We build electric pallet trucks, lease them out and pay for their repairs ourselves. We need a horizontal drive wheel: a tyred wheel with its motor, gearing and parking brake in one unit, bolted under the truck's steering plate.

1. Volume is 1,000 units a year. It is a middle-priced product; time lost in repair matters as much as the purchase price.
2. It gives 1.2 kW from the truck's 24 V battery for 30 minutes from cold, drawing no more than 62 A, and drives the truck at 4 km/h.
3. It withstands a starting torque of 335 N m at the wheel, in both directions.
4. The wheel carries 1,000 kg, plus a side push of 2,940 N at the floor, either way.
5. The brake holds by itself when the supply fails, with 8 N m referred to the motor's shaft.
6. The wheel is 250 mm in diameter and the steering plate lies 267 mm above the floor. The tread may be up to 90 mm wide.
7. Nothing reaches more than 180 mm to either side of the tread's middle, or it hits the frame when steering.
8. Mass is at most 25 kg.
9. The plate has holes for six M10 screws and two 6 mm pins. Along the axle from the tread's middle, the screws are at 12 mm on one side and at 26 and 64 mm on the other, and 42, 42 and 45 mm either side of the axle's line. The pins are at 87.5 mm on that second side, 30 mm either side of the line.
10. Our DC controller has two field and two armature cables, 16 mm², with M8 ring lugs, and a separate 24 V brake output.
11. Mechanics must change a tyre on the truck with motor, gearing and brake closed, and change brushes or brake without opening the gearing.
12. It works indoors at -10 to 40 °C, protected to IP20 with the cables connected.

The designer's answer:

Stations are in mm along the axle from the tread's middle, positive toward the motor's end.

**What the truck asks of the wheel**

1. **Loads.** The wheel load is 1,000 kg × 9.81 = 9,810 N. The side push adds a tilting moment of 2,940 N × 0.125 m = 368 N m. At 4 km/h a 250 mm wheel turns at about 85 rpm, so 1.2 kW means about 134 N m at the wheel, before gear losses. The starting torque is 2.5 times that.

**Fitting a motor into 180 mm**

2. **The motor passes through the wheel.** From the drive end shield's flange to its far end it takes 179 mm, from -16 to 163. Placed wholly beside an 80 mm tyre it would reach 40 + 179 = 219 mm, past the limit. Upright above the axle it would have only 267 - 125 = 142 mm. Inside the wheel it ends at 163, and gears and brake use the other side.

3. **The barrel is also the axle.** A steel tube, 104 mm in the bore and 120 mm under the wheel bearing, is the magnetic yoke and carries the hub. A separate axle tube would need a larger bearing.

4. **Two gear stages on one centre distance.** A 2,700 rpm motor needs a ratio of 32. In one stage, even a 13-tooth pinion of module 1 would need a 416 mm gear. Two planetary stages would need two carriers and sets of planets. A countershaft needs four gears: 81/15 × 77/13 = 31.98. Both pairs have 48 mm centres, (15 + 81)/2 × 1 and (77 - 13)/2 × 1.5, so the motor and wheel share one axis. Spur teeth put no thrust on the needle bearings.

5. **Tooth loads.** The ring gear's tooth force is 134 / 0.05775 = 2,320 N rated and 5,800 N at starting. Flank stress is 190 × 2.49 × √(2,320 / (22 × 19.5) × 0.83) = 1,000 MPa rated, and √2.5 times that at the peak. The teeth are therefore hardened, and each pinion runs between two bearings.

**Carrying a tonne around the motor**

6. **One wheel bearing on each side of the tread's middle.** A 120 × 150 × 16 ball bearing on the barrel locates the wheel. A 130 × 165 × 18 one around the ring gear floats in the housing, over the mesh. Their middles are 63 mm apart and carry 5.1 and 4.7 kN. The side push adds 368 / 0.063 = 5.8 kN, so the barrel's bearing sees 11 kN. Two 16 mm bearings inside the 49 mm hub would be 33 mm apart at most, and that addition would be 11 kN.

7. **Path to the plate.** The barrel's load goes through the drive end shield to the housing. At their joint it makes 11 kN × 74 mm = 814 N m. Three of the five M8 bolts lie on the side away from the foot, where this moment pulls. Housing, shield and hub are ductile iron.

8. **Foot.** Only 267 - 250 = 17 mm lies between tyre and plate. The foot is 14 mm thick at its root and tapers to 13 mm at the outer M10 screws, which gives them 1.3 diameters of thread and leaves nearly 4 mm to the tyre.

**A tyre that comes off over the motor**

9. **Separate rim.** Polyurethane bonded straight to the hub would mean dismantling the wheel drive for each worn tyre. Here 20 mm of polyurethane is bonded to a rim held by six M8 screws. The rim is aluminium and weighs 0.9 kg; in iron it would weigh 2.4. The rim's lugs pass between the terminal studs, with about 2.5 mm to the nuts.

10. **Rim fit.** A loose ring under a turning load works on its screws, so the register is a transition fit, 0.035 mm tight to 0.041 mm loose. At 35 N m each screw gives 35 / (0.2 × 0.008) = 21.9 kN. With dry friction of 0.15, six hold 19.7 kN, enough for the wheel load at the loose end of the fit. The aluminium rim opens on the iron hub by another 0.08 mm when both are 40 K warmer; then this friction carries the wheel alone, and it is twice the wheel load. Starting torque raises the need to about 14 kN: 335 / 0.089 = 3.8 kN at the screws, and its pull at the floor. Bare screw heads would press on the aluminium with 317 MPa, and washers about halve that.

**Brake, motor and leads**

11. **Brake on the motor shaft.** There it needs 8 N m; on the wheel it would need 256. Six springs give 6 × 78 N × 2 faces × 0.3 × 0.033 m = 9.3 N m, and about 8.9 when the gap has worn from 0.2 to 0.6 mm. Current releases it. Three sleeves set the gap and hold magnet, springs and plate together as one exchange unit. They also clamp a 1.5 mm steel face to the gear cover, because the disc would score bare aluminium. A cast iron cover would need no such face, but would weigh 0.8 kg more than both.

12. **Series DC motor.** It suits the controller and pulls hard from standstill. Rated torque is 1,200 / 283 rad/s = 4.2 N m. The wound armature is bought. Field strip of 2 × 6 mm and two 6 mm² leads per armature terminal each carry 62 / 12 = 5.2 A/mm². The inner leads are brazed to the M8 studs, so no inner joint is clamped through plastic. The brake's two-core lead leaves through a grommet.

13. **Brush access.** The commutator end shield stands on four legs. A slotted band closes the windows between them; its 7.5 mm slots let air in and keep fingers out.

**Making 1,000 a year**

- Housing, gear cover, hub, rim and both end shields: sand cast, then machined. The cover, rim and commutator end shield are aluminium, and the rim is heat treated for strength. Bearing seats that must align are cut in one holding where possible.
- Barrel, spacer, magnet body, brake hub and sleeves: turned steel.
- Ring gear: turned and broached 42CrMo4, teeth induction hardened. Motor shaft: the same steel, hobbed and induction hardened. Pinion shaft and intermediate gear: hobbed 16MnCr5, case hardened.
- Pole shoes: sintered iron, drilled and tapped.
- Brake plate, brake face, brush holders and band: laser cut; the holders and band are then bent.
- Terminal insulators: pressed phenolic. Brush plate: milled laminate. Dust collar: moulded rubber.
- Tyre: polyurethane cast on the finished rim. Brake springs: coiled. Cover gasket: die cut.
- Bought: bearings, seals, coils, armature, brushes with their springs, friction disc and screws. Four rubber boots for the studs lie loose in the box.

**Assembly and service**

1. Screw poles and coils into the barrel.
2. Fit the bearing and circlip in the hub; slide hub and spacer onto the barrel.
3. Screw on the drive end shield, then the ring gear with its seal and bearing.
4. Fit terminals, armature, brush gear and end shield; insert the brushes through the windows.
5. Bolt the motor to the housing. Insert the countershaft, fit its keeper screws through the gear's holes, grease, and close the cover.
6. Fit brake face, brake hub, disc and magnet unit; check the gap; add collar and band.
7. Fit the tyred rim last. For a tyre change, drive the raised wheel until its lugs line up with the gaps between the studs, then take off the power cables and six screws with their washers.

**Check against the brief**

1. Volume: processes suit it. Price: not costed. Repair times: to be measured.
2. Speed: the gearing gives 3.98 km/h at 2,700 rpm, 4 in round figures. Motor speed, power, current and 30 minutes: to be tested by a heat run; there is no fan. The gears leave about 1.14 kW at the wheel; ask the buyer whether that will do.
3. Starting torque: to be tested.
4. Wheel load and side push: to be tested. Stress at the housing's waist is estimated at 95 MPa under the wheel load, and 215 MPa with side push and full traction. The aluminium rim's wall takes 9,810 × 29 / 80 = 3,560 N beyond its inner band, on average 14.5 mm out. If 100 mm of the 6 mm wall share this, they see about 86 MPa. Side push adds to that and has still to be worked out; the rim's fatigue life is to be tested.
5. Brake: not yet shown; calculation gives 8.9 N m at the worn gap with friction of 0.3 and springs at nominal force. Below about 0.27 it would fall short, so each unit gets a holding test, at 8.4 N m while the gap is new. There is no hand release, so a truck without power cannot be pushed; whether it needs one is the buyer's to say.
6. Wheel and height: met, 250 and 267 mm; the tyre is 80 mm wide at its base and 76 mm at the tread. Grit can lodge in the gap of nearly 4 mm between tyre and foot; whether the foot needs a scraper is to be tried.
7. Reach: met, 163 mm on the motor's side and 152 mm on the brake's, of 180.
8. Mass: missed. The estimate is about 25.9 kg, and some 0.3 kg of grease comes on top; the iron castings and steel barrel are the price of this load path. With rim and gear cover in iron it would be 28.2 kg; aluminium saves 2.3 kg of that, the brake's steel face included. Before release, 25.9 + 0.3 - 25 = 1.2 kg must come out of housing, hub and ring gear, away from the housing's waist. Where their walls and flanges can spare it has to be worked out, and the lighter parts' strength must be checked. The model doesn't have this lightening yet.
9. Mounting holes: places and sizes met, M10 at 12, -26 and -64, pins at -87.5. The pin holes still lack a fit and a position tolerance, which must be added.
10. Cables: met, four M8 studs and a separate brake lead.
11. Service: brushes and brake met, behind the band and three screws, with the gearing closed. The tyre comes off too, but its edge travels out to 163 + 80 = 243 mm; the buyer has yet to confirm that the frame, at 180 mm, leaves room. A rim at the tightest fit will need a puller.
12. IP20: met by slot width, 7.5 mm against the 12.5 mm probe, with the boots from the box pulled over the cables' lugs and the studs. Temperature range: to be tested.

design.py (build123d, millimetres) builds the pieces and their assembly, and ends with product, the parts list, where each made piece names the folder of its shop programs. Its other words: bodies: what moves as one, the first standing still; joins: how the copies of a body hold; joints: a tree, each at 0 in the pose drawn; after: joints that move first; stops: copies that meet at the end of a range; couples: gears, screws, belts and cables; springs: their two ends; cables: drawn only; order: each copy with the way it comes from, and how far; show: about six seconds of the product at work; stands: false if it is held, hung or bolted down; mounted: what a wall, door or bench holds; part_of: the larger machine; in_place: wound, tied or threaded where it sits; carries: the load of its use; yearly: how many are made in a year; spec: the ratings, loads, sizes and flows of such a product; drives: what moves each axis; tolerances: datums, sizes and fits that matter, by piece. Part 1 of 3:

FILE: design.py
"""Horizontal traction wheel for pallet trucks: series DC motor 24 V 1.2 kW, two gear stages 32 : 1, spring brake 8 N m.

Pieces that lie round the wheel axis are drawn with z along that axis, toward the motor's end, and y away from the foot.
Stations along z count from the middle of the tread. A turned outline is a list of (diameter, z) or (diameter, z, chamfer).
"""
from math import acos, atan2, cos, degrees, pi, radians, sin, sqrt, tan

from build123d import *


AXIS_HEIGHT = 142
DRAFT, POCKET_DRAFT, CAST_FILLET = 1, 2, 3
CLEAR = {4: 4.5, 5: 5.5, 6: 6.6, 8: 9}
PITCH = {4: 0.7, 5: 0.8, 6: 1, 8: 1.25, 10: 1.5}
CAP_HEAD = {5: 8.5, 6: 10, 8: 13}
M5_COUNTERBORE = 9.5
SEAT_OVER, SPIGOT_UNDER, REGISTER_UNDER = 0.01, 0.04, 0.02
CUP_PRESS, NEEDLE_PLAY = 0.02, 0.03  # a drawn cup comes oversize and takes its size in an N6 bore; it is drawn at its nominal size

# Gearing: 81 / 15 x 77 / 13 = 31.98, so 2,700 rpm give 84 rpm and 4 km/h
# Flank stress is 780 MPa in the fast mesh and 1,000 in the slow one at the rated torque, 1,230 and 1,600 at the peak
# Each pinion runs between two bearings, and is crowned as it is hobbed, the fast one 0.004 and the slow one 0.006; drawn straight
CENTRES, PRESSURE_ANGLE, SHIFT, BACKLASH = 48, 20, 0.45, 0.08
FAST_MODULE, MOTOR_TEETH, GEAR_TEETH = 1, 15, 81
SLOW_MODULE, PINION_TEETH, RING_TEETH = 1.5, 13, 77
RATIO = GEAR_TEETH / MOTOR_TEETH * RING_TEETH / PINION_TEETH
COUNTER_AT = (0, -CENTRES)

# Bearings and seals: bore, outside, width
WHEEL_BEARING, RING_BEARING, DRIVE_BEARING, END_BEARING = (120, 150, 16), (130, 165, 18), (20, 42, 12), (15, 32, 9)
PINION_BEARING, PILOT_BEARING, COVER_BEARING = (17, 40, 12), (16, 22, 12), (13, 19, 12)
WHEEL_SEAL, MOTOR_SEAL, BRAKE_SEAL = (160, 173, 8), (20, 30, 7), (13, 22, 7)
# The wheel's two bearings stand either side of the tread's middle: the one on the barrel locates it, the one round the ring gear floats in the housing
WHEEL_BEARING_Z, RING_BEARING_Z, DRIVE_BEARING_Z, END_BEARING_Z = 22, -42, -42, 147
PINION_BEARING_Z, PILOT_BEARING_Z, COVER_BEARING_Z, WHEEL_SEAL_Z, MOTOR_SEAL_Z, BRAKE_SEAL_Z = -58, -19, -95, -23, -51, -104
END_PLAY = 0.2
PILOT_ROOM, PILOT_END_GAP = 9.3, 0.3  # the depth that a BK1612 leaves for its shaft, and how far the stub stays short of it

# Wheel hub
HUB_D, HUB_Z, HUB_MOUTH_D, HUB_LIP_D, HUB_FLANGE_D, HUB_FLANGE_Z = 161, (-8, 41), 151, 143, 196, 2
# Rim and ring gear are thin rings under a turning load, so their registers have little or no play: H7/k6 for the rim, which is tapped on and off, H7/n6 for the ring gear. 40 K warmer, the aluminium rim opens by another 0.08
RIM_PRESS, RING_SPIGOT_PRESS = 0.02, 0.04
HUB_BORE, HUB_SPIGOT_D, HUB_SHOULDER = WHEEL_BEARING[1] - 0.04, HUB_FLANGE_D + RIM_PRESS, WHEEL_BEARING_Z + WHEEL_BEARING[2]
WHEEL_CLIP, WHEEL_GROOVE_Z = (155, 8.8, 4), (WHEEL_BEARING_Z - 4.15, WHEEL_BEARING_Z)  # DIN 472 150x4: groove, width, thickness
WHEEL_SCREW_R, WHEEL_SCREWS = 89, 6
HUB_OUTSIDE = [(HUB_SPIGOT_D, HUB_Z[0], 0.5), (HUB_SPIGOT_D, HUB_FLANGE_Z, 1), (HUB_D, HUB_FLANGE_Z, 1), (HUB_D, HUB_Z[1], 0.5)]
HUB_INSIDE = [(HUB_MOUTH_D, HUB_Z[0], 1), (HUB_MOUTH_D, WHEEL_BEARING_Z - 1), (HUB_BORE, WHEEL_BEARING_Z + 1), (HUB_BORE, HUB_SHOULDER), (HUB_LIP_D, HUB_SHOULDER),
              (HUB_LIP_D, HUB_Z[1], 0.5)]

# Tyre and rim: the rim is screwed to the hub by six lugs, which pass between the terminal studs, so that a worn tyre comes off over the motor
WHEEL_D, TYRE_W, TYRE_SIDE_W, CROWN, SHOULDER_R = 250, 80, 76, 2.2, 5
SEAM_W, SEAM_H = 0.8, 0.2
RIM_D, RIM_WALL, RIM_BAND_D = 210, 5, 191
ANCHOR_D, ANCHOR_W = 214, 10  # rib that locks the tyre sideways
RIM_LUG_W, RIM_LUG_BORE, RIM_LUG_Z, RIM_LUG_FACE_D = 20, 164, 12, 195
RIM_OUTSIDE = [(RIM_D, -TYRE_W / 2), (RIM_D, -ANCHOR_W / 2), (ANCHOR_D, -ANCHOR_W / 2, 0.5), (ANCHOR_D, ANCHOR_W / 2, 0.5), (RIM_D, ANCHOR_W / 2), (RIM_D, TYRE_W / 2)]
RIM_INSIDE = [(HUB_FLANGE_D, -TYRE_W / 4 - 5), (HUB_FLANGE_D, HUB_FLANGE_Z), (RIM_LUG_BORE, HUB_FLANGE_Z), (RIM_LUG_BORE, RIM_LUG_Z), (RIM_LUG_FACE_D, RIM_LUG_Z),
              (RIM_LUG_FACE_D, TYRE_W / 4)]

# Ring gear
RING_Z, RING_TIP_D, RING_SHOULDER_D, RING_FLANGE_D, RING_RECESS_D = (-42, -20), 114.4, 137, 190, (133, 145)
RING_PRESS, RING_ROOT_R = 0.04, 0.3 * SLOW_MODULE  # the bearing's seat is a thin sleeve under a turning load, so it is tighter than a solid shaft's
RING_SEAT_D, RING_SPIGOT_D = RING_BEARING[0] + RING_PRESS, HUB_MOUTH_D + RING_SPIGOT_PRESS
RING_SHOULDER_Z, RING_FLANGE_Z, RING_END = RING_BEARING_Z + RING_BEARING[2], WHEEL_SEAL_Z + WHEEL_SEAL[2], HUB_Z[0] + 4
RING_OUTSIDE = [(RING_SEAT_D, RING_Z[0], 1), (RING_SEAT_D, RING_SHOULDER_Z), (RING_SHOULDER_D, RING_SHOULDER_Z), (RING_SHOULDER_D, RING_SHOULDER_Z + 2),
                (WHEEL_SEAL[0], RING_SHOULDER_Z + 2, 0.8), (WHEEL_SEAL[0], RING_FLANGE_Z), (RING_FLANGE_D, RING_FLANGE_Z, 0.5), (RING_FLANGE_D, HUB_Z[0], 0.5),
                (RING_SPIGOT_D, HUB_Z[0]), (RING_SPIGOT_D, RING_END, 0.5)]
RING_INSIDE = [(RING_TIP_D, RING_Z[0], 0.5), (RING_TIP_D, RING_Z[1], 0.5), (RING_RECESS_D[0], RING_Z[1]), (RING_RECESS_D[1], RING_FLANGE_Z + 1), (RING_RECESS_D[1], RING_END, 0.5)]

# Housing
NECK_R, LOBE_R, CREASE_R, JOINT_Z, WALL_Z, PARTING_Z = 53.5, 55.5, 12, -82, -80.5, -44.5
FLANGE_D, FLANGE_EDGE, FLANGE_BACK_Z, FLANGE_BEVEL = 201, 5, -50, 4
RIB_ANGLES, RIB_T, RIB_Z, RIB_R = (0, 60, 120, 180), 7, -68, 80
FOOT_T, FOOT_END_Z, FOOT_EDGE_R, LUG_T, LUG_END_Z = 14, 25, 2, 20, -94
GUSSET_T, GUSSET_TOP, GUSSET_Z = 10, 43, -89
MOTOR_FACE_Z, BEARING_COLLAR_D, CASE_FLOOR_Z = -44, 179, -54.5
RING_STOP_D, RING_STOP_Z = 158, RING_BEARING_Z - 1  # a shoulder ends the float of the ring gear bearing's outer ring, and so keeps that bearing on its seat
# The walls beside the waist carry the wheel to the foot: 95 MPa at the crease under the rated load, 215 with the side push and full traction
CASE_R, WAIST_W, PAD_LOBE_R, BOSS_R = 45.5, 76, 47.5, 6.5
GEAR_ROOM_R, GEAR_ROOM_CAST_R, GEAR_ROOM_Z = 42.5, 40.8, -62  # milled, so that it clears the gear wherever the sand stood
BEARING_BOSS_D, BEARING_BOSS_Z, BEARING_LIP_D, REGISTER_D = 52, PINION_BEARING_Z - 0.1, 33, 40
KEEPER_R, KEEPER_PAD_W, KEEPER_SCREW, KEEPER_TAP_DEPTH = 25, 13, (13.6, 3.3, 10), 12  # two screws whose flanges keep the roller bearing in: flange, head, length
PEDESTAL_POCKET = (68, 24, 28, 28)  # width, height, height of its middle, depth
MOTOR_BOLT_R, MOTOR_BOLT_ANGLES, MOTOR_BOLT_Z, SPOT_D = 36, (30, 90, 150, 210, 330), -53, 14.5
COVER_SCREW_R, COVER_SCREW_ANGLES, EAR_R, EAR_ANGLES = 45, (6, 60, 120, 174), 49, (215, 325)
DOWEL_D, DOWEL_L, DOWEL_R, DOWEL_ANGLES, DOWEL_DEPTH, DOWEL_PRESS, DOWEL_PLAY = 5, 12, 46.5, (190, 350), 7.5, 0.02, 0.03
MOTOR_DOWEL_R, MOTOR_DOWEL_ANGLE = 42, 310  # sets the pilot bearing in the end shield in line with the roller bearing
COVER_TAP_DEPTH = 11
# Truck mount: six M10 and two 6 mm locating holes, as (across, station)
FOOT_HOLES = [(side * 42, z) for z in (-26, 12) for side in (-1, 1)]
FOOT_BLIND_HOLES, FOOT_TAP_DEPTH = [(side * 45, -64) for side in (-1, 1)], 18
FOOT_PIN_HOLES, FOOT_PIN_D = [(side * 30, -87.5) for side in (-1, 1)], 6

# Gear cover
GASKET_T = 0.5
COVER_EDGE_R = 1.5
COVER_Z, COVER_BACK_Z, BRAKE_FACE_Z, COLLAR_SEAT_D, COLLAR_SEAT_Z = JOINT_Z - GASKET_T, -94, -108, 102, -103
BRAKE_FACE_D, BRAKE_FACE_T = 99.5, 1.5  # steel face for the friction disc, on the aluminium cover; it stays inside the dust collar's lip
COVER_END_Z = BRAKE_FACE_Z + BRAKE_FACE_T
COVER_SCREW_Z, COVER_RECESS_R, COVER_RECESS_Z = -88.5, 37, -101.5
COVER_BOSS_D, SHAFT_HOLE_D, HUB_ROOM_D, HUB_ROOM_Z = 32, 15, 30, BRAKE_SEAL_Z - 0.5  # the brake's hub turns in a recess, 3 clear of its floor
COVER_SEAT_D, SEAL_FLOOR_Z = COVER_BEARING[1] - 1.5 * CUP_PRESS, BRAKE_SEAL_Z + BRAKE_SEAL[2]  # aluminium needs a tighter bore for the cup, about R6
COVER_INSIDE = [(HUB_ROOM_D, BRAKE_FACE_Z), (HUB_ROOM_D, HUB_ROOM_Z), (BRAKE_SEAL[1] + 1.6, HUB_ROOM_Z), (BRAKE_SEAL[1], HUB_ROOM_Z + 0.8), (BRAKE_SEAL[1], SEAL_FLOOR_Z),
                (SHAFT_HOLE_D, SEAL_FLOOR_Z), (SHAFT_HOLE_D, COVER_BEARING_Z), (COVER_SEAT_D, COVER_BEARING_Z), (COVER_SEAT_D, COVER_Z - 0.5), (COVER_SEAT_D + 1, COVER_Z)]

# Countershaft
GEAR_Z, GEAR_HUB_D, GEAR_BORE, GEAR_HOLES, GEAR_HOLE_D = (-78, -64), 28, 16, 6, 15  # the keeper screws go in through these holes
GEAR_KEY, GEAR_KEY_Z, GEAR_CLIP = (5, 18, 3, 2.3), -68, (15.2, 22, 1)  # key: width, length, depth in shaft and hub; clip: groove, outside, thickness
CLIP_GROOVE_W = 1.1
GEAR_TIP_D = FAST_MODULE * (GEAR_TEETH + 2 - 2 * SHIFT)
PINION_TIP_D = SLOW_MODULE * (PINION_TEETH + 2 + 2 * SHIFT)
PINION_Z = (PINION_BEARING_Z + PINION_BEARING[2], RING_Z[1])
PINION_SEATS, PINION_ENDS = (GEAR_BORE + 3 * SEAT_OVER, PINION_BEARING[0] + SEAT_OVER, PILOT_BEARING[0]), (GEAR_Z[0] - 3, PILOT_BEARING_Z + PILOT_ROOM - PILOT_END_GAP)
PINION_OUTSIDE = [(PINION_SEATS[0], PINION_ENDS[0], 0.5), (PINION_SEATS[0], PINION_BEARING_Z - 0.3), (PINION_SEATS[1], PINION_BEARING_Z + 0.6), (PINION_SEATS[1], PINION_Z[0]),
                  (PINION_TIP_D, PINION_Z[0], 0.5), (PINION_TIP_D, PINION_Z[1], 1), (PINION_SEATS[2], PINION_Z[1]), (PINION_SEATS[2], PINION_ENDS[1], 0.5)]
GEAR_FACE, GEAR_L = GEAR_Z[1] - GEAR_Z[0], PINION_BEARING_Z - GEAR_Z[0]
GEAR_OUTSIDE = [(GEAR_TIP_D, 0, 0.5), (GEAR_TIP_D, GEAR_FACE, 0.5), (GEAR_HUB_D, GEAR_FACE), (GEAR_HUB_D, GEAR_L, 2)]
GEAR_INSIDE = [(GEAR_BORE, 0, 0.3), (GEAR_BORE, GEAR_L, 0.8)]

# Motor barrel and field
BARREL_D, BARREL_BORE, BARREL_Z = 122, 104, (-7, 124)
BARREL_SEAT_D, BARREL_COLLAR_D, BARREL_COLLAR_Z = WHEEL_BEARING[0] - 0.02, 126, (HUB_SHOULDER + END_PLAY, 44)
BARREL_OUTSIDE = [(BARREL_SEAT_D, BARREL_Z[0], 0.5), (BARREL_SEAT_D, BARREL_COLLAR_Z[0]), (BARREL_COLLAR_D, BARREL_COLLAR_Z[0], 0.3),
                  (BARREL_COLLAR_D, BARREL_COLLAR_Z[1], 0.5), (BARREL_D, BARREL_COLLAR_Z[1]), (BARREL_D, BARREL_Z[1], 0.5)]
BARREL_INSIDE = [(BARREL_BORE + 0.4, BARREL_Z[0], 0.3), (BARREL_BORE + 0.4, BARREL_Z[0] + 7), (BARREL_BORE, BARREL_Z[0] + 8), (BARREL_BORE, BARREL_Z[1], 0.5)]
POLE_ANGLES = (74, 164, 254, 344)
GAP_ANGLES = tuple(a - 45 for a in POLE_ANGLES)
POLE_SCREW_HEAD, POLE_SCREW_LAND, POLE_SCREW_L = 15.8, 0.3, 20
# Station, radius and countersink of the two rows
POLE_SCREW_SEATS = ((15, BARREL_SEAT_D / 2, 20.4), (64, BARREL_D / 2, 17.6))
POLE_Z = 42.5  # off the middle of its screws, so that the coil's end clears the drive end shield
POLE_L, POLE_W, POLE_BORE, POLE_TIP_D, POLE_TIP_W = 70, 24, 71, 78, 39
# A field coil is wound in two layers, of six and five turns of strip 2 x 6, and builds up as much at its ends as at its sides
COIL_WINDOW, COIL_BUILD, COIL_CORNER = (POLE_W + 2, POLE_L + 0.6), 13, 14
COIL_W, COIL_L = (side + 2 * COIL_BUILD for side in COIL_WINDOW)
BARREL_SCREW_R, BARREL_SCREW_ANGLES, BARREL_TAP_DEPTH = 56, tuple(45 * (k + 0.5) for k in range(8)), 10
# A dowel in each end of the barrel clocks its end shield, and so keeps the brushes on neutral
PIN_D, PIN_L, PIN_DEPTH, PIN_HOLE_D, PIN_HOLE_DEPTH, PIN_ANGLES = 4, 10, 6.5, 4.2, 4.5, (0, GAP_ANGLES[0])
TIE_R, TIE_ANGLES, TIE_L = 44.5, GAP_ANGLES[1::2], 170

# Terminals: D1 and D2 toward the front
STUD_Z, STUD_SPREAD, STUD_L, STUD_HOLE_D, STUD_BORE = 107, 14, 45, 12, 8.2
STUD_ANGLES = tuple(pair + side * STUD_SPREAD for pair in (GAP_ANGLES[2], 0) for side in (-1, 1))
TERMINAL_WASHER_D, TERMINAL_WASHER_T = 19, 5
BUSH_FLANGE, BUSH_T, BUSH_SLEEVE_L, BUSH_POCKET, STUD_HEAD_H = (22, 19), 6, 14, (13.2, 3.5), 5.3  # pocket: across flats, depth
BUSH_FACE_R, TERMINAL_FACE_R = BARREL_BORE / 2 - BUSH_T, BARREL_D / 2 + TERMINAL_WASHER_T
LEAD_LUG, LUG_THICK, LUG_BARREL_D = (4.3, 8, 14), 1, 5.6  # DIN 46234 4-6: hole, pad, reach
M8_NUT, M8_WASHER, M8_SPRING_WASHER = (8, 13, 6.8), (8.4, 16, 1.6), (8.1, 14.8, 2)

# Drive end shield
SHIELD_D, SHIELD_Z, SHIELD_LIP_Z, SHIELD_POCKET_D, SHIELD_POCKET_Z, SHIELD_SCREW_Z = 128, (-16, BARREL_Z[0]), BARREL_Z[0] + 4, 70, -10.5, -11
SHIELD_HUB_D, SHIELD_LUG_W, NOSE_Z, NOSE_HOLE_D, BEARING_RELIEF_D, PILOT_BOSS_D = 56, 18, -54, 24, 36, 30
SPIGOT_D, NOSE_D = BARREL_BORE - SPIGOT_UNDER, REGISTER_D - REGISTER_UNDER
TIE_BOSS_D, TIE_BOSS_Z, TIE_TAP_DEPTH, TIE_FUNNEL_D, SHIELD_TAP_DEPTH = 12, -26, 10, 8, 18
SHIELD_OUTSIDE = [(SHIELD_D, SHIELD_Z[0]), (SHIELD_D, SHIELD_LIP_Z, 0.5)]
SHIELD_NOSE = [(NOSE_D, NOSE_Z, 1), (NOSE_D, MOTOR_FACE_Z)]
SHIELD_INSIDE = [(NOSE_HOLE_D, NOSE_Z), (NOSE_HOLE_D, MOTOR_SEAL_Z), (MOTOR_SEAL[1], MOTOR_SEAL_Z), (MOTOR_SEAL[1], DRIVE_BEARING_Z - 1, 0.8),
                 (BEARING_RELIEF_D, DRIVE_BEARING_Z - 1), (BEARING_RELIEF_D, DRIVE_BEARING_Z), (DRIVE_BEARING[1], DRIVE_BEARING_Z),
                 (DRIVE_BEARING[1], SHIELD_POCKET_Z, 1), (SHIELD_POCKET_D, SHIELD_POCKET_Z), (SHIELD_POCKET_D, SHIELD_Z[1], 0.5),
                 (WHEEL_BEARING[0], SHIELD_Z[1]), (WHEEL_BEARING[0], SHIELD_LIP_Z, 0.5)]
# The spacer lies on the barrel, between the shield's lip and the wheel bearing's inner ring
SPACER_D, SPACER_BORE, SPACER_L = 126, 120.2, WHEEL_BEARING_Z - SHIELD_LIP_Z
SPACER_OUTSIDE = [(SPACER_D, 0, 0.3), (SPACER_D, SPACER_L, 0.3)]
SPACER_INSIDE = [(SPACER_BORE, 0), (SPACER_BORE, SPACER_L, 0.8)]

# Armature
CORE_D, CORE_BORE, SLOTS, SLOT_W, SLOT_R, SLOT_MOUTH = 70, 22, 25, 3, (25, 34), 1.6
OVERHANG_D, OVERHANG_L = (42, 66), 12
COMMUTATOR_D, COMMUTATOR_BORE, COMMUTATOR_Z, RISER_D, RISER_L = 44, 20, (114, 144), 54, 5
CORE_Z = POLE_Z - POLE_L / 2

# Brake
BRAKE_D, BRAKE_L = 102, 30
DISC_D, DISC_T, LINING_D, PLATE_D, PLATE_BORE, PLATE_T, AIR_GAP = 77, 7, 56, 101, 31, 6, 0.2
PLATE_Z = BRAKE_FACE_Z - DISC_T - PLATE_T
MAGNET_Z = PLATE_Z - AIR_GAP
BRAKE_BORE, COIL_GROOVE_D, COIL_GROOVE_DEPTH = 30, (48, 76), 22
BRAKE_SCREW_R, BRAKE_SCREW_ANGLES, BRAKE_SCREW_L, BRAKE_SCREW_SUNK, BRAKE_TAP_DEPTH = 45, (30, 150, 270), 50, 5.5, 14  # three M5 on a 90 mm circle
# The sleeves are pressed into the magnet body, and their heads keep plate and springs on it when the brake is off the cover
SLEEVE_SEAT_D, SLEEVE_SEAT_DEPTH, SLEEVE_BORE, SLEEVE_HEAD_D, SLEEVE_HEAD_H, PLATE_SLOT_W = 8.5, 5, 5.3, 11.5, 5, 8.9
SLEEVE_D, SLEEVE_L = SLEEVE_SEAT_D + 0.03, BRAKE_FACE_Z - MAGNET_Z + SLEEVE_SEAT_DEPTH
SLEEVE_OUTSIDE = [(SLEEVE_D, 0, 0.3), (SLEEVE_D, SLEEVE_L - SLEEVE_HEAD_H), (SLEEVE_HEAD_D, SLEEVE_L - SLEEVE_HEAD_H), (SLEEVE_HEAD_D, SLEEVE_L, 0.3)]
SPRING_ANGLES = tuple(a + 60 + side * 20 for a in BRAKE_SCREW_ANGLES for side in (-1, 1))
SPRING_D, SPRING_WIRE, SPRING_COILS, SPRING_FREE, SPRING_POCKET_D, SPRING_POCKET_DEPTH = 8, 1.2, 8, 27.5, 8.8, 18
SPRING_L = SPRING_POCKET_DEPTH + AIR_GAP
LEAD_D, LEAD_ANGLE, LEAD_DEPTH, LEAD_HOLE_D = 5, 330, 17, 8
LEAD_SLOT_W = 5.6  # the lead passes down this slot to its hole as the coil goes in
MAGNET_OUTSIDE = [(BRAKE_D, -BRAKE_L, 0.8), (BRAKE_D, 0, 0.5)]
MAGNET_INSIDE = [(BRAKE_BORE, -BRAKE_L, 0.5), (BRAKE_BORE, 0, 0.5)]
HUB_MODULE, HUB_TEETH, BRAKE_HUB_L, BRAKE_HUB_BORE = 1.25, 18, 18, 11
BRAKE_HUB_D, BRAKE_HUB_Z = HUB_MODULE * (HUB_TEETH + 2), BRAKE_FACE_Z + 0.5 - BRAKE_HUB_L
BRAKE_HUB_OUTSIDE = [(BRAKE_HUB_D, 0, 0.8), (BRAKE_HUB_D, BRAKE_HUB_L, 0.8)]
BRAKE_HUB_INSIDE = [(BRAKE_HUB_BORE, 0, 0.4), (BRAKE_HUB_BORE, BRAKE_HUB_L, 0.4)]
HUB_KEY, HUB_KEY_Z, HUB_CLIP = (4, 14, 2.5, 1.8), BRAKE_HUB_Z + BRAKE_HUB_L / 2, (10.5, 16, 1)
COLLAR_Z, COLLAR_D, COLLAR_BORE, COLLAR_RIDGE_Z, COLLAR_STRETCH = -128, 107, 104, -121, 0.98

# Motor shaft
MOTOR_PINION_D, MOTOR_PINION_Z = FAST_MODULE * (MOTOR_TEETH + 2 + 2 * SHIFT), (GEAR_Z[0] - 1, GEAR_Z[1] + 1)
SHAFT_Z, SHAFT_COLLAR_D, SHAFT_NECK_D, SHAFT_NECK_Z = (BRAKE_HUB_Z - 4.5, END_BEARING_Z + END_BEARING[2]), 26, COVER_BEARING[0], -53
SHAFT_SEATS = (BRAKE_HUB_BORE - 0.02, DRIVE_BEARING[0] + SEAT_OVER, CORE_BORE + 0.05, COMMUTATOR_BORE + 0.04, END_BEARING[0] + SEAT_OVER)
SHAFT_SHOULDER_Z = DRIVE_BEARING_Z + DRIVE_BEARING[2]
SHAFT_OUTSIDE = [(SHAFT_SEATS[0], SHAFT_Z[0], 0.5), (SHAFT_SEATS[0], BRAKE_HUB_Z + BRAKE_HUB_L), (SHAFT_NECK_D, BRAKE_HUB_Z + BRAKE_HUB_L, 0.3),
                 (SHAFT_NECK_D, MOTOR_PINION_Z[0]), (MOTOR_PINION_D, MOTOR_PINION_Z[0], 0.5), (MOTOR_PINION_D, MOTOR_PINION_Z[1], 0.5), (SHAFT_NECK_D, MOTOR_PINION_Z[1]),
                 (SHAFT_NECK_D, SHAFT_NECK_Z), (SHAFT_SEATS[1], SHAFT_NECK_Z, 1), (SHAFT_SEATS[1], SHAFT_SHOULDER_Z), (SHAFT_COLLAR_D, SHAFT_SHOULDER_Z, 0.5),
                 (SHAFT_COLLAR_D, CORE_Z, 0.3), (SHAFT_SEATS[2], CORE_Z), (SHAFT_SEATS[2], COMMUTATOR_Z[0], 0.3), (SHAFT_SEATS[3], COMMUTATOR_Z[0]),
                 (SHAFT_SEATS[3], END_BEARING_Z, 0.5), (SHAFT_SEATS[4], END_BEARING_Z), (SHAFT_SEATS[4], SHAFT_Z[1], 0.5)]
CENTRE_HOLE_D = 4

# Commutator end shield and band
BAND_Z, BAND_R, BAND_T, BAND_TURN = (121, 156), BARREL_D / 2 + 0.1, 0.76, -31
BAND_SLOTS, BAND_SLOT_PITCH, BAND_SLOT_ARC, BAND_SLOT_W, BAND_ROW_GAP = 10, 32.5, 22.5, 7.5, 14.7
BAND_OPEN, BAND_FLAT, BAND_EAR, BAND_EAR_CORNER, BAND_HOLE_AT = 4.5, 1, 12, 5, 6.5  # clamp ears
BAND_EAR_X = (BAND_R + 2 * BAND_T) * cos(radians(BAND_OPEN)) + BAND_FLAT * sin(radians(BAND_OPEN))
BAND_EAR_Y = (BAND_R + 2 * BAND_T) * sin(radians(BAND_OPEN)) - BAND_FLAT * cos(radians(BAND_OPEN)) - BAND_T
CAP_D, CAP_Z, CAP_EDGE_R = 118, (BAND_Z[1], 163), 2.5
END_RIM_Z, END_RIM_BORE, LEG_W, LEG_BORE, END_SPIGOT_Z = 151, 110, 27, 97, BARREL_Z[1] - 3
END_HUB_D, END_HUB_Z, SPOKE_W, SPOKE_Z, PAD_D, PAD_H = 43, END_BEARING_Z, 14, 144, 11, 4
WAVE_SPRING, TIE_HEAD_Z, BRUSH_SCREW_R, BRUSH_TAP_DEPTH = (26, 31.5, 1.5), 155, 34, 8.5
END_FLOOR_Z = SHAFT_Z[1] + WAVE_SPRING[2]
END_OUTSIDE = [(SPIGOT_D, END_SPIGOT_Z, 0.5), (SPIGOT_D, BARREL_Z[1]), (BARREL_D, BARREL_Z[1], 0.3), (BARREL_D, CAP_Z[0] - 0.4), (BARREL_D - 0.8, CAP_Z[0])]
END_INSIDE = [(END_BEARING[1], END_HUB_Z, 0.5), (END_BEARING[1], END_FLOOR_Z)]

# Brush gear: the brushes run 2.5 inside the end of the commutator's track and 6 from the end shield's hub
BRUSH_PLATE_D, BRUSH_PLATE_BORE, BRUSH_PLATE_T, TIE_NOTCH_W = 94, 48, 3, 7
BRUSH_PLATE_Z = SPOKE_Z - BRUSH_PLATE_T
BRUSH_W, BRUSH_H, BRUSH_TOP_R, BRUSH_PLAY = 10, 16, 42.5, 0.3
HOLDER_T, HOLDER_R, HOLDER_HALF_W, HOLDER_SLOT = 1.21, (24, 36), 17.5, (6, 6)
RIVET_D, RIVET_HOLE_D, RIVET_V = 3, 3.1, 12
HOLDER_RIVETS = ((sum(HOLDER_R) / 2, RIVET_V), (33, -RIVET_V))  # the second is close to the tab, which takes the pigtail screw's 0.6 N m
TAB_R, TAB_W, TAB_H, TAB_SCREW_H, POST_W, POST_H, POST_SLIT = 38.4, 9.5, 12, 7, 5, 13, 0.8
TAB_V, SPRING_LEVEL = HOLDER_HALF_W - TAB_W / 2, -(BRUSH_H + BRUSH_PLAY + HOLDER_T) / 2
POST_AT, BRUSH_SPRING = (TAB_R + HOLDER_T / 2, TAB_V), (0.35, 5, 5.4, 4)  # spring: strip thickness, width, outer radius, turns
CLINCH_NUT, M4_WAVE_WASHER = (5.4, 0.9, 7.9, 2), (4.3, 9, 0.5)  # nut: shank, its length, body, its height
PIGTAIL_LUG_T, PIGTAIL_LUG_REACH, PIGTAIL_BARREL = 0.8, 6.5, (3.6, 5.5)


def polar(r, angle, about=(0, 0)):
    return about[0] + r * cos(radians(angle)), about[1] + r * sin(radians(angle))


def places(r, angles, about=(0, 0)):
    return [polar(r, a, about) for a in angles]


NECK_SCREWS, EAR_SCREWS = places(COVER_SCREW_R, COVER_SCREW_ANGLES), places(EAR_R, EAR_ANGLES, COUNTER_AT)
COVER_SCREWS, DOWELS = NECK_SCREWS + EAR_SCREWS, places(DOWEL_R, DOWEL_ANGLES)
MOTOR_BOLTS, TIE_BOLTS = places(MOTOR_BOLT_R, MOTOR_BOLT_ANGLES), places(TIE_R, TIE_ANGLES)
BARREL_SCREWS, BRAKE_SCREWS = places(BARREL_SCREW_R, BARREL_SCREW_ANGLES), places(BRAKE_SCREW_R, BRAKE_SCREW_ANGLES)
RING_BOLTS, TYRE_BOLTS = (places(WHEEL_SCREW_R, [(k + half) * 360 / WHEEL_SCREWS for k in range(WHEEL_SCREWS)]) for half in (0, 0.5))
KEEPERS, MOTOR_DOWEL, BARREL_PINS = places(KEEPER_R, (0, 180), COUNTER_AT), polar(MOTOR_DOWEL_R, MOTOR_DOWEL_ANGLE), places(BARREL_SCREW_R, PIN_ANGLES)
BRUSH_SCREWS, BRAKE_SPRINGS = places(BRUSH_SCREW_R, GAP_ANGLES), places(BRAKE_SCREW_R, SPRING_ANGLES)


def level(z):
    return Plane.XY.offset(z)


def chamfered(outline):
    """The corners (diameter, z) of a closed turned outline, each chamfer replaced by its two ends."""
    corners = []
    for before, here, after in zip(outline[-1:] + outline, outline, outline[1:] + outline):
        if len(here) == 2:
            corners.append(here)
            continue
        for other in (before, after):
            way = Vector((other[0] - here[0]) / 2, other[1] - here[1]).normalized() * here[2]
            corners.append((here[0] + 2 * way.X, here[1] + way.Y))
    return corners


def half_section(outside, inside=None):
    """The sketch to revolve about z. Both outlines run toward +z; without an inside the piece is solid."""
    inside = inside or [(0, outside[0][1]), (0, outside[-1][1])]
    with BuildSketch(Plane.XZ) as sketch:
        Polygon(*[(d / 2, z) for d, z in chamfered(outside + inside[::-1])], align=None)
    return sketch.sketch


def ring_section(bore, outside, z0, z1, edge=0):
    corner = (edge,) if edge else ()
    return half_section([(outside, z0, *corner), (outside, z1, *corner)], [(bore, z0, *corner), (bore, z1, *corner)] if bore else None)


def discs(points, d, z=0):
    with BuildSketch(level(z)) as sketch:
        with Locations(*points):
            Circle(d / 2)
    return sketch.sketch


def drafted(sketch, length, angle):
    """The sketch extruded along z; its sides lean in by the angle, or out if that is negative."""
    start = Plane((0, 0, sketch.vertices()[0].Z), z_dir=(0, 0, length))
    with BuildPart() as prism:
        extrude(sketch, amount=abs(length), dir=start.z_dir)
        draft([f for f in prism.faces() if abs(f.normal_at().Z) < 0.01], start, angle)
    return prism.part


def corners_near(sketch, points):
    return [sketch.vertices().sort_by_distance(Vector(*p))[0] for p in points]


def drilled_depth(thread, depth):
    return depth + 3 * PITCH[thread]


def blind_hole(d, depth, thread=0, thread_depth=0):
    """A hole from z = 0 down, that ends in the drill's point; its thread is drawn at the major diameter."""
    outline = [(0, -depth - d / 2 / tan(radians(59))), (d, -depth)]
    outline += [(d, -thread_depth), (thread, -thread_depth), (thread, 0)] if thread else [(d, 0)]
    with BuildPart() as hole:
        revolve(half_section(outline, [(0, 0)]), Axis.Z)
    return hole.part


def tapped_hole(thread, depth):
    return blind_hole(thread - PITCH[thread], drilled_depth(thread, depth), thread, depth)


def facing_back(points, z):
    """Places on a face that looks toward -z."""
    return [Location((*p, z), (180, 0, 0)) for p in points]


def facing_out(angle, r, z):
    """A place on the barrel: z points away from the axis, x along it."""
    return Location(Plane((*polar(r, angle), z), x_dir=(0, 0, 1), z_dir=(*polar(1, angle), 0)))


def tooth_flank(module, teeth, shift, thinning, root_d, tip_d, steps=6):
    """Points (radius, degrees from the tooth's middle) of an involute flank, from root to tip."""
    involute = lambda a: tan(a) - a
    alpha = radians(PRESSURE_ANGLE)
    base = module * teeth / 2 * cos(alpha)
    half = (module * (pi / 2 + 2 * shift * tan(alpha)) - thinning) / (module * teeth) + involute(alpha)
    first = max(base, root_d / 2)
    radii = [first + (tip_d / 2 - first) * (k / steps) ** 1.5 for k in range(steps + 1)]
    return [(r, degrees(half - involute(acos(base / r)))) for r in radii]


def toothed(module, teeth, shift=0, thinning=BACKLASH, root_d=None, tip_d=None, tip_r=0, z=0):
    """The outline of a spur gear, with one tooth on +x; tip_r rounds the corners of the tips."""
    root_d = root_d or module * (teeth - 2.5 + 2 * shift)
    tip_d = tip_d or module * (teeth + 2 + 2 * shift)
    base = module * teeth / 2 * cos(radians(PRESSURE_ANGLE))
    flank_end = Vector(base, sqrt((tip_d / 2 - tip_r) ** 2 - base ** 2) + tip_r).length
    flank, step = tooth_flank(module, teeth, shift, thinning, root_d, 2 * flank_end), 360 / teeth
    land = tooth_flank(module, teeth, shift, thinning, root_d, tip_d - 2 * tip_r)[-1][1] - degrees(tip_r / base)
    edges = []
    for k in range(teeth):
        rising, falling = ([polar(r, k * step + side * a) for r, a in flank] for side in (-1, 1))
        feet = [polar(root_d / 2, k * step + a) for a in (-flank[0][1], flank[0][1], step / 2, step - flank[0][1])]
        tip = Edge.make_three_point_arc(*[polar(tip_d / 2, k * step + a) for a in (-land, 0, land)])
        edges += [Edge.make_spline(rising), tip, Edge.make_spline(falling[::-1]), Edge.make_three_point_arc(*feet[1:])]
        if tip_r:
            edges += [Edge.make_tangent_arc(tip @ 0, -(tip % 0), rising[-1]), Edge.make_tangent_arc(tip @ 1, tip % 1, falling[-1])]
        if flank[0][0] > root_d / 2:
            edges += [Edge.make_line(feet[0], rising[0]), Edge.make_line(falling[0], feet[1])]
    return Face(Wire(edges)).moved(Pos(0, 0, z))


def tooth_gaps(module, teeth, shift, z):
    with BuildSketch(level(z)) as sketch:
        Circle(module * (teeth + 4 + 2 * shift) / 2)
        add(toothed(module, teeth, shift, tip_d=module * (teeth + 2.1 + 2 * shift)), mode=Mode.SUBTRACT)
    return sketch.sketch


def keyway(bore, key):
    with BuildSketch() as sketch:
        Rectangle(bore / 2 + key[3], key[0], align=(Align.MIN, Align.CENTER))
    return sketch.sketch


def keyseat(shaft_d, key, z):
    with BuildSketch(Plane.YZ.offset(shaft_d / 2 - key[2])) as sketch:
        with Locations((0, z)):
            SlotOverall(key[1], key[0], rotation=90)
    return sketch.sketch


def centre_hole(d=CENTRE_HOLE_D):
    with BuildPart() as hole:
        Cone(0, d / 2, d / 2, align=(Align.CENTER, Align.CENTER, Align.MAX))
    return hole.part


# The wheel

def make_tyre():
    """Cast polyurethane, 93 Shore A, bonded to the rim, with the mould's seam round its middle."""
    r, edge = WHEEL_D / 2 - SEAM_H, TYRE_SIDE_W / 2
    with BuildPart() as tyre:
        with BuildSketch(Plane.XZ) as section:
            with BuildLine():
                Polyline((r - CROWN, -edge), *[(d / 2, z) for d, z in chamfered(RIM_OUTSIDE)], (r - CROWN, edge))
                ThreePointArc((r - CROWN, edge), (r, 0), (r - CROWN, -edge))
            make_face()
            fillet(corners_near(section, [(r - CROWN, edge), (r - CROWN, -edge)]), SHOULDER_R)
            Polygon((r - SEAM_H, -SEAM_W), (r + SEAM_H, -SEAM_W / 4), (r + SEAM_H, SEAM_W / 4), (r - SEAM_H, SEAM_W), align=None)
        revolve(axis=Axis.Z)
    return tyre.part


def rim_casting(stock=0):
    """The rim as it leaves the sand, parted at the middle of its tread: a band inside for the hub's flange, and six lugs."""
    lean, edge = tan(radians(POCKET_DRAFT)), TYRE_W / 2 + stock
    rim_in = lambda z: (RIM_D / 2 - RIM_WALL - (TYRE_W / 2 - abs(z)) * lean, z)
    band = lambda z: (RIM_BAND_D / 2 + abs(z) * lean, z)
    outside, anchor = RIM_D / 2 + stock, (ANCHOR_D / 2 + stock, ANCHOR_W / 2 + stock)
    roots, lug_z = [rim_in(HUB_FLANGE_Z + 9), rim_in(HUB_Z[0] - 7)], (-0.5, RIM_LUG_Z + 2)
    with BuildPart() as casting:
        with BuildSketch(Plane.XZ) as section:
            tread = [anchor, (outside + edge * lean / 2, anchor[1] + 2), (outside, edge), rim_in(edge)]
            Polygon((anchor[0] + 0.3, 0), *tread, roots[0], band(HUB_FLANGE_Z + 2), band(0), band(HUB_Z[0]), roots[1], *[(r, -z) for r, z in tread[::-1]], align=None)
            fillet(corners_near(section, roots), CAST_FILLET)
        revolve(axis=Axis.Z)
        with BuildSketch() as lug:
            with Locations((RIM_LUG_BORE / 2 - 2.5, 0)):
                RectangleRounded((RIM_D - RIM_LUG_BORE) / 2, RIM_LUG_W, 2, align=(Align.MIN, Align.CENTER))
        with PolarLocations(0, WHEEL_SCREWS, 180 / WHEEL_SCREWS):
            for z in lug_z:
                add(drafted(lug.sketch, z, POCKET_DRAFT))
    return casting.part


def make_wheel_rim():
    with BuildPart() as rim:
        add(rim_casting())
        revolve(half_section([(RIM_D + 20, -TYRE_W / 2), (RIM_D + 20, TYRE_W / 2)], RIM_OUTSIDE), Axis.Z, mode=Mode.SUBTRACT)
        add(stepped_bore(RIM_INSIDE), mode=Mode.SUBTRACT)
        with Locations(*TYRE_BOLTS):
            Hole(CLEAR[8] / 2)
    return rim.part


def make_wheel_hub():
    """Its flange carries the ring gear on one side and the rim on the other; the bearing is pressed against its lip and kept by a circlip."""
    with BuildPart() as hub:
        revolve(half_section(HUB_OUTSIDE, HUB_INSIDE), Axis.Z)
        revolve(ring_section(0, WHEEL_CLIP[0], *WHEEL_GROOVE_Z), Axis.Z, mode=Mode.SUBTRACT)
        for bolts, d in ((RING_BOLTS, CLEAR[6]), (TYRE_BOLTS, 8)):
            with Locations(*bolts):
                Hole(d / 2)
    return hub.part


def make_bearing_spacer():
    with BuildPart() as spacer:
        revolve(half_section(SPACER_OUTSIDE, SPACER_INSIDE), Axis.Z)
    return spacer.part


RING_ROOT_D = SLOW_MODULE * (RING_TEETH + 2.5 + 2 * SHIFT)
RING_SPACES = (SLOW_MODULE, RING_TEETH, SHIFT, -BACKLASH, RING_TIP_D - 0.4, RING_ROOT_D, RING_ROOT_R)  # the broach's outline; its rounded tips cut the roots


def make_ring_gear():
    """Internal gear; a wheel bearing sits round its teeth, the V-ring on its drum, and its spigot in the hub."""
    with BuildPart() as ring:
        revolve(half_section(RING_OUTSIDE, RING_INSIDE), Axis.Z)
        extrude(toothed(*RING_SPACES, z=RING_Z[0]), amount=RING_Z[1] - RING_Z[0], dir=(0, 0, 1), mode=Mode.SUBTRACT)
        with Locations(*RING_BOLTS):
            Hole(6 / 2)
    return ring.part


# The gear case

def case_outline(neck_r, lobe_r, z=0):
    """The joint between housing and cover: neck, gear lobe and two screw ears."""
    with BuildSketch(level(z)) as sketch:
        Circle(neck_r)
        with Locations(COUNTER_AT):
            Circle(lobe_r)
        with Locations(*EAR_SCREWS):
            Circle(BOSS_R + lobe_r - PAD_LOBE_R)
        fillet([v for v in sketch.vertices() if v.Y < -1 and abs(v.Y + CENTRES) > 1], CAST_FILLET + 1)
    return sketch.sketch


def case_opening(z=0):
    """The gear room as cast, between the two thick walls of the waist."""
    with BuildSketch(level(z)) as sketch:
        Circle(CASE_R)
        Rectangle(WAIST_W, 2 * NECK_R, mode=Mode.INTERSECT)
        with Locations(COUNTER_AT):
            Circle(GEAR_ROOM_CAST_R)
        with Locations(*places(COVER_SCREW_R, COVER_SCREW_ANGLES[1:3])):
            Circle(BOSS_R, mode=Mode.SUBTRACT)
        sharp = [v for v in sketch.vertices() if abs(Vector(v).length - CASE_R) < 0.01]
        fillet(sharp, CAST_FILLET)
    return sketch.sketch


def housing_casting(stock=0):
    """The housing as it leaves the sand, parted at the edge of its round flange."""
    bottom, front = -AXIS_HEIGHT - stock - 1.5, PARTING_Z + FLANGE_EDGE / 2
    lean = (PARTING_Z - WALL_Z) * tan(radians(DRAFT))
    crease_y = (LOBE_R ** 2 - NECK_R ** 2 - CENTRES ** 2) / (2 * CENTRES)
    crease_x = sqrt(NECK_R ** 2 - crease_y ** 2)
    with BuildPart() as casting:
        # Neck, gear lobe and pedestal, blended into the round flange with its collar for the ring gear's bearing
        with BuildSketch(level(PARTING_Z)) as wall:
            Circle(NECK_R)
            with Locations(COUNTER_AT):
                Circle(LOBE_R)
                Rectangle(2 * LOBE_R, -bottom - CENTRES, align=(Align.CENTER, Align.MAX))
            fillet(corners_near(wall, [(crease_x, crease_y), (-crease_x, crease_y)]), CREASE_R)
        body = drafted(wall.sketch, WALL_Z - PARTING_Z, DRAFT)
        add(body)
        revolve(ring_section(0, 3 * AXIS_HEIGHT, FLANGE_BACK_Z, PARTING_Z), Axis.Z)
        fillet([e for e in casting.edges() if abs(e.center().Z - FLANGE_BACK_Z) < 0.01 and e.length < 3 * AXIS_HEIGHT], CAST_FILLET)
        rim, collar, inside = FLANGE_D / 2 - FLANGE_EDGE / 2, BEARING_COLLAR_D / 2, RING_BEARING[1] / 2 - stock - 0.5
        back = front - FLANGE_EDGE
        bevel = [(2 * (rim - 1 + FLANGE_BEVEL * (z - back)), z) for z in (FLANGE_BACK_Z - 4, back + 0.4)]
        revolve(half_section(bevel), Axis.Z, mode=Mode.INTERSECT)
        with BuildSketch(Plane.XZ) as flange:
            edge = [(FLANGE_D / 2 - 0.2, back), (FLANGE_D / 2, PARTING_Z), (FLANGE_D / 2 - 0.2, front), (collar + 0.5, front)]
            Polygon((collar, WHEEL_SEAL_Z + stock), (inside, WHEEL_SEAL_Z + stock), (inside - 0.5, MOTOR_FACE_Z + stock), (0, MOTOR_FACE_Z + stock), (0, back), *edge, align=None)
            fillet(corners_near(flange, edge[::2]), FLANGE_EDGE / 4)
            fillet(corners_near(flange, [edge[3], (inside - 0.5, MOTOR_FACE_Z + stock)]), CAST_FILLET)
        revolve(axis=Axis.Z)
        add(body)
        # Foot under the tyre; lug and gusset on the brake's side; ribs from the neck to the flange
        foot_top, lug_top = FOOT_T - AXIS_HEIGHT, LUG_T - AXIS_HEIGHT
        for z, end, low, top, half in ((PARTING_Z, FOOT_END_Z, bottom, foot_top, LOBE_R), (WALL_Z, LUG_END_Z, bottom + lean, lug_top, LOBE_R - lean)):
            with BuildSketch(level(z)) as plate:
                with Locations((0, low)):
                    Rectangle(2 * half, top - low, align=(Align.CENTER, Align.MIN))
            slab = drafted(plate.sketch, end - z, DRAFT).solid()
            add(slab.fillet(FOOT_EDGE_R, [e for e in slab.edges() if e.center().Y > low + stock + 2 and abs(e.center().Z - z) > 1]))
            add(cove(top, z, 1 if end > z else -1, 2 * (half - FOOT_EDGE_R - 0.5)))
        gusset_top = GUSSET_TOP - AXIS_HEIGHT
        add(rib([(lug_top - 2, WALL_Z + 1), (lug_top - 2, LUG_END_Z + 0.5), (gusset_top - 0.5, GUSSET_Z), (gusset_top, WALL_Z + 1)], GUSSET_T), rotation=(0, 0, 90))
        slope = (FLANGE_BACK_Z - RIB_Z) / (RIB_R - NECK_R)
        for angle in RIB_ANGLES:
            add(rib([(NECK_R - 4, PARTING_Z - 1), (NECK_R - 4, RIB_Z - 4 * slope), (RIB_R + (PARTING_Z - 1 - FLANGE_BACK_Z) / slope, PARTING_Z - 1)], RIB_T), rotation=(0, 0, angle))
        # Raised joint face, gear room with the bearing's boss, and a pocket that lightens the pedestal
        add(drafted(case_outline(NECK_R - lean - 0.1, PAD_LOBE_R, WALL_Z), JOINT_Z - stock - WALL_Z, DRAFT))
        add(pocket(case_opening(JOINT_Z), CASE_FLOOR_Z - JOINT_Z, CAST_FILLET / 2), mode=Mode.SUBTRACT)
        add(drafted(case_opening(JOINT_Z), -stock - 1, -POCKET_DRAFT), mode=Mode.SUBTRACT)
        with BuildSketch(level(BEARING_BOSS_Z - stock)) as boss:
            with Locations(COUNTER_AT):
                Circle(BEARING_BOSS_D / 2)
                SlotCenterToCenter(2 * KEEPER_R, KEEPER_PAD_W)
        add(drafted(boss.sketch, CASE_FLOOR_Z + 1 - BEARING_BOSS_Z + stock, -POCKET_DRAFT))
        with BuildSketch(level(front + 1)) as mouth:
            with Locations((0, PEDESTAL_POCKET[2] - AXIS_HEIGHT)):
                RectangleRounded(*PEDESTAL_POCKET[:2], 8)
        add(pocket(mouth.sketch, -PEDESTAL_POCKET[3] - FLANGE_EDGE / 2 - 1, CAST_FILLET), mode=Mode.SUBTRACT)
    return casting.part


def pocket(mouth, depth, floor_radius):
    """A cast pocket, with draft and a rounded floor."""
    with BuildPart() as room:
        add(drafted(mouth, depth, POCKET_DRAFT))
        fillet(room.faces().sort_by(Axis.Z)[-1 if depth > 0 else 0].edges(), floor_radius)
    return room.part


def cove(y, z, way, length):
    """The fillet along x between a plate's top at y and the wall at z."""
    r, sunk = CAST_FILLET, 0.1
    with BuildPart() as part:
        with BuildSketch(Plane.YZ):
            with Locations((y - sunk, z - way * sunk)):
                Rectangle(r, r, align=(Align.MIN, Align.MIN if way > 0 else Align.MAX))
                with Locations((r, way * r)):
                    Circle(r - sunk / 5, mode=Mode.SUBTRACT)
        extrude(amount=length / 2, both=True)
        with BuildSketch(Plane.XZ):
            Polygon((-length / 2, z - way), (length / 2, z - way), (length / 2 - 1, z + way * (r + 1)), (1 - length / 2, z + way * (r + 1)), align=None)
        extrude(amount=2 * AXIS_HEIGHT, both=True, mode=Mode.INTERSECT)
    return part.part


def rib(side_view, thickness):
    """A rib in the xz plane with a rounded back; it thickens toward +z by its draft."""
    z = [p[1] for p in side_view]
    with BuildPart() as part:
        with BuildSketch(Plane.XZ):
            Polygon(*side_view, align=None)
        extrude(amount=thickness, both=True)
        with BuildSketch(Plane.YZ):
            grow = (max(z) - min(z) + 2) * tan(radians(POCKET_DRAFT))
            Polygon((-thickness / 2, min(z) - 1), (thickness / 2, min(z) - 1), (thickness / 2 + grow, max(z) + 1), (-thickness / 2 - grow, max(z) + 1), align=None)
        extrude(amount=AXIS_HEIGHT, both=True, mode=Mode.INTERSECT)
        back = min(part.faces(), key=lambda f: f.normal_at().Z)
        fillet(back.edges().sort_by(Axis.Y)[::3], thickness / 3)
    return part.part

def make_housing():
    floor = Plane((0, -AXIS_HEIGHT, 0), x_dir=(1, 0, 0), z_dir=(0, -1, 0))
    with BuildPart() as housing:
        add(housing_casting())
        split(bisect_by=floor, keep=Keep.BOTTOM)
        revolve(half_section([(RING_BEARING[1], MOTOR_FACE_Z), (RING_BEARING[1], WHEEL_SEAL_Z - 0.8), (RING_BEARING[1] + 1.6, WHEEL_SEAL_Z)]), Axis.Z, mode=Mode.SUBTRACT)
        revolve(ring_section(RING_STOP_D, RING_BEARING[1], MOTOR_FACE_Z, RING_STOP_Z), Axis.Z)
        revolve(half_section([(REGISTER_D, BEARING_BOSS_Z - 1), (REGISTER_D, MOTOR_FACE_Z - 0.8), (REGISTER_D + 1.6, MOTOR_FACE_Z)]), Axis.Z, mode=Mode.SUBTRACT)
        with Locations((*COUNTER_AT, BEARING_BOSS_Z)):
            add(stepped_bore([(PINION_BEARING[1] + 1, 0), (PINION_BEARING[1], 0.5), (PINION_BEARING[1], PINION_Z[0] - BEARING_BOSS_Z),
                              (BEARING_LIP_D, PINION_Z[0] - BEARING_BOSS_Z), (BEARING_LIP_D, MOTOR_FACE_Z - BEARING_BOSS_Z)]), mode=Mode.SUBTRACT)
        extrude(discs([COUNTER_AT], 2 * GEAR_ROOM_R, JOINT_Z), amount=GEAR_ROOM_Z - JOINT_Z, mode=Mode.SUBTRACT)
        extrude(discs(MOTOR_BOLTS, SPOT_D, MOTOR_BOLT_Z), amount=JOINT_Z - MOTOR_BOLT_Z, mode=Mode.SUBTRACT)
        with Locations(*MOTOR_BOLTS):
            Hole(CLEAR[8] / 2)
        with Locations(*facing_back(COVER_SCREWS, JOINT_Z)):
            add(tapped_hole(5, COVER_TAP_DEPTH), mode=Mode.SUBTRACT)
        with Locations(*facing_back(DOWELS, JOINT_Z)):
            add(blind_hole(DOWEL_D - DOWEL_PRESS, DOWEL_DEPTH), mode=Mode.SUBTRACT)
        with Locations(*facing_back(KEEPERS, BEARING_BOSS_Z)):
            add(tapped_hole(6, KEEPER_TAP_DEPTH), mode=Mode.SUBTRACT)
        with Locations(MOTOR_DOWEL):
            Hole((DOWEL_D + DOWEL_PLAY) / 2)
        with Locations(floor):
            with Locations(*FOOT_BLIND_HOLES):
                add(tapped_hole(10, FOOT_TAP_DEPTH), mode=Mode.SUBTRACT)
            with Locations(*FOOT_HOLES):
                Hole(10 / 2, FOOT_T + 1)
            with Locations(*FOOT_PIN_HOLES):
                Hole(FOOT_PIN_D / 2, LUG_T + 1)
    return housing.part


def stepped_bore(outline):
    with BuildPart() as bore:
        revolve(half_section(outline), Axis.Z)
    return bore.part


def cover_casting(stock=0):
    """The cover as it leaves the sand, parted at its joint face."""
    neck = NECK_R - 0.5
    with BuildPart() as casting:
        add(drafted(case_outline(neck, PAD_LOBE_R, COVER_Z), COVER_BACK_Z - COVER_Z, DRAFT))
        fillet(casting.faces().sort_by(Axis.Z)[0].edges(), COVER_EDGE_R)
        if stock:
            add(drafted(case_outline(neck, PAD_LOBE_R, COVER_Z), stock, -DRAFT))
        add(drafted(discs([(0, 0)], 2 * neck, COVER_Z), COVER_END_Z - stock - COVER_Z, DRAFT))
        add(pocket(discs([(0, 0)], 2 * COVER_RECESS_R, COVER_Z + 3), COVER_RECESS_Z - COVER_Z - 3, CAST_FILLET), mode=Mode.SUBTRACT)
        add(drafted(discs([(0, 0)], COVER_BOSS_D, COVER_Z), COVER_RECESS_Z - 1 - COVER_Z, -5))
        if stock:
            add(drafted(discs([(0, 0)], COVER_BOSS_D, COVER_Z), stock, 5))
        fillet(casting.edges().filter_by_position(Axis.Z, COVER_RECESS_Z, COVER_RECESS_Z).sort_by_distance((0, 0, COVER_RECESS_Z))[0], CAST_FILLET)
    return casting.part


def make_gear_cover():
    with BuildPart() as cover:
        add(cover_casting())
        revolve(ring_section(COLLAR_SEAT_D, COLLAR_SEAT_D + 10, BRAKE_FACE_Z, COLLAR_SEAT_Z), Axis.Z, mode=Mode.SUBTRACT)
        add(stepped_bore(COVER_INSIDE), mode=Mode.SUBTRACT)
        extrude(discs(COVER_SCREWS, M5_COUNTERBORE, COVER_SCREW_Z), amount=BRAKE_FACE_Z - COVER_SCREW_Z, mode=Mode.SUBTRACT)
        with Locations(*COVER_SCREWS):
            Hole(CLEAR[5] / 2)
        with Locations(*[(*p, COVER_Z) for p in DOWELS]):
            add(blind_hole(DOWEL_D + DOWEL_PLAY, DOWEL_DEPTH), mode=Mode.SUBTRACT)
        with Locations(*facing_back(BRAKE_SCREWS, COVER_END_Z)):
            add(tapped_hole(5, BRAKE_TAP_DEPTH), mode=Mode.SUBTRACT)
    return cover.part


def make_cover_gasket():
    with BuildPart() as gasket:
        with BuildSketch():
            add(case_outline(NECK_R - 0.5, PAD_LOBE_R))
            add(case_opening(), mode=Mode.SUBTRACT)
            with Locations(COUNTER_AT):
                Circle(GEAR_ROOM_R, mode=Mode.SUBTRACT)
            with Locations(*COVER_SCREWS, *DOWELS):
                Circle(CLEAR[5] / 2, mode=Mode.SUBTRACT)
        extrude(amount=GASKET_T)
    return gasket.part


def make_pinion_shaft():
    """The pinion lies between the roller bearing in the housing and the pilot bearing, whose needles run on its hardened stub."""
    with BuildPart() as shaft:
        revolve(half_section(PINION_OUTSIDE), Axis.Z)
        extrude(tooth_gaps(SLOW_MODULE, PINION_TEETH, SHIFT, PINION_Z[0]), amount=PINION_Z[1] - PINION_Z[0], mode=Mode.SUBTRACT)
        revolve(ring_section(GEAR_CLIP[0], GEAR_HUB_D, GEAR_Z[0] - CLIP_GROOVE_W, GEAR_Z[0]), Axis.Z, mode=Mode.SUBTRACT)
        extrude(keyseat(GEAR_BORE, GEAR_KEY, GEAR_KEY_Z), amount=GEAR_KEY[0], mode=Mode.SUBTRACT)
        with Locations((0, 0, PINION_ENDS[1]), *facing_back([(0, 0)], PINION_ENDS[0])):
            add(centre_hole(), mode=Mode.SUBTRACT)
    return shaft.part


def make_intermediate_gear():
    with BuildPart() as gear:
        revolve(half_section(GEAR_OUTSIDE, GEAR_INSIDE), Axis.Z)
        extrude(tooth_gaps(FAST_MODULE, GEAR_TEETH, -SHIFT, 0), amount=GEAR_FACE, mode=Mode.SUBTRACT)
        extrude(keyway(GEAR_BORE, GEAR_KEY), amount=GEAR_L, mode=Mode.SUBTRACT)
        with PolarLocations(KEEPER_R, GEAR_HOLES, 180 / GEAR_HOLES):
            Hole(GEAR_HOLE_D / 2)
    return gear.part


# The motor

PIN_SEATS = [*facing_back(BARREL_PINS[:1], BARREL_Z[0]), Pos(*BARREL_PINS[1], BARREL_Z[1])]


def make_motor_barrel():
    with BuildPart() as barrel:
        revolve(half_section(BARREL_OUTSIDE, BARREL_INSIDE), Axis.Z)
        for z, r, countersink in POLE_SCREW_SEATS:
            with Locations(*[facing_out(a, r, z) for a in POLE_ANGLES]):
                CounterSinkHole(CLEAR[8] / 2, countersink / 2, 12, 90)
        with Locations(*[facing_out(a, BARREL_D / 2, STUD_Z) for a in STUD_ANGLES]):
            Hole(STUD_HOLE_D / 2, 12)
        with Locations(*facing_back(BARREL_SCREWS, BARREL_Z[0])):
            add(tapped_hole(5, BARREL_TAP_DEPTH), mode=Mode.SUBTRACT)
        with Locations(*PIN_SEATS):
            add(blind_hole(PIN_D - DOWEL_PRESS, PIN_DEPTH), mode=Mode.SUBTRACT)
    return barrel.part


def pole_compact():
    """The pole as it is pressed, toward its face; the back of its horns carries the field coil."""
    with BuildPart() as pole:
        with BuildSketch() as section:
            Rectangle(BARREL_BORE, POLE_TIP_W, align=(Align.MIN, Align.CENTER))
            Circle(POLE_TIP_D / 2, mode=Mode.INTERSECT)
            Rectangle(BARREL_BORE, POLE_W, align=(Align.MIN, Align.CENTER))
            Circle(BARREL_BORE / 2, mode=Mode.INTERSECT)
            Circle(POLE_BORE / 2, mode=Mode.SUBTRACT)
            fillet(corners_near(section, [(POLE_TIP_D / 2, POLE_W / 2), (POLE_TIP_D / 2, -POLE_W / 2)]), 1)
        extrude(amount=POLE_L / 2, both=True)
    return pole.part
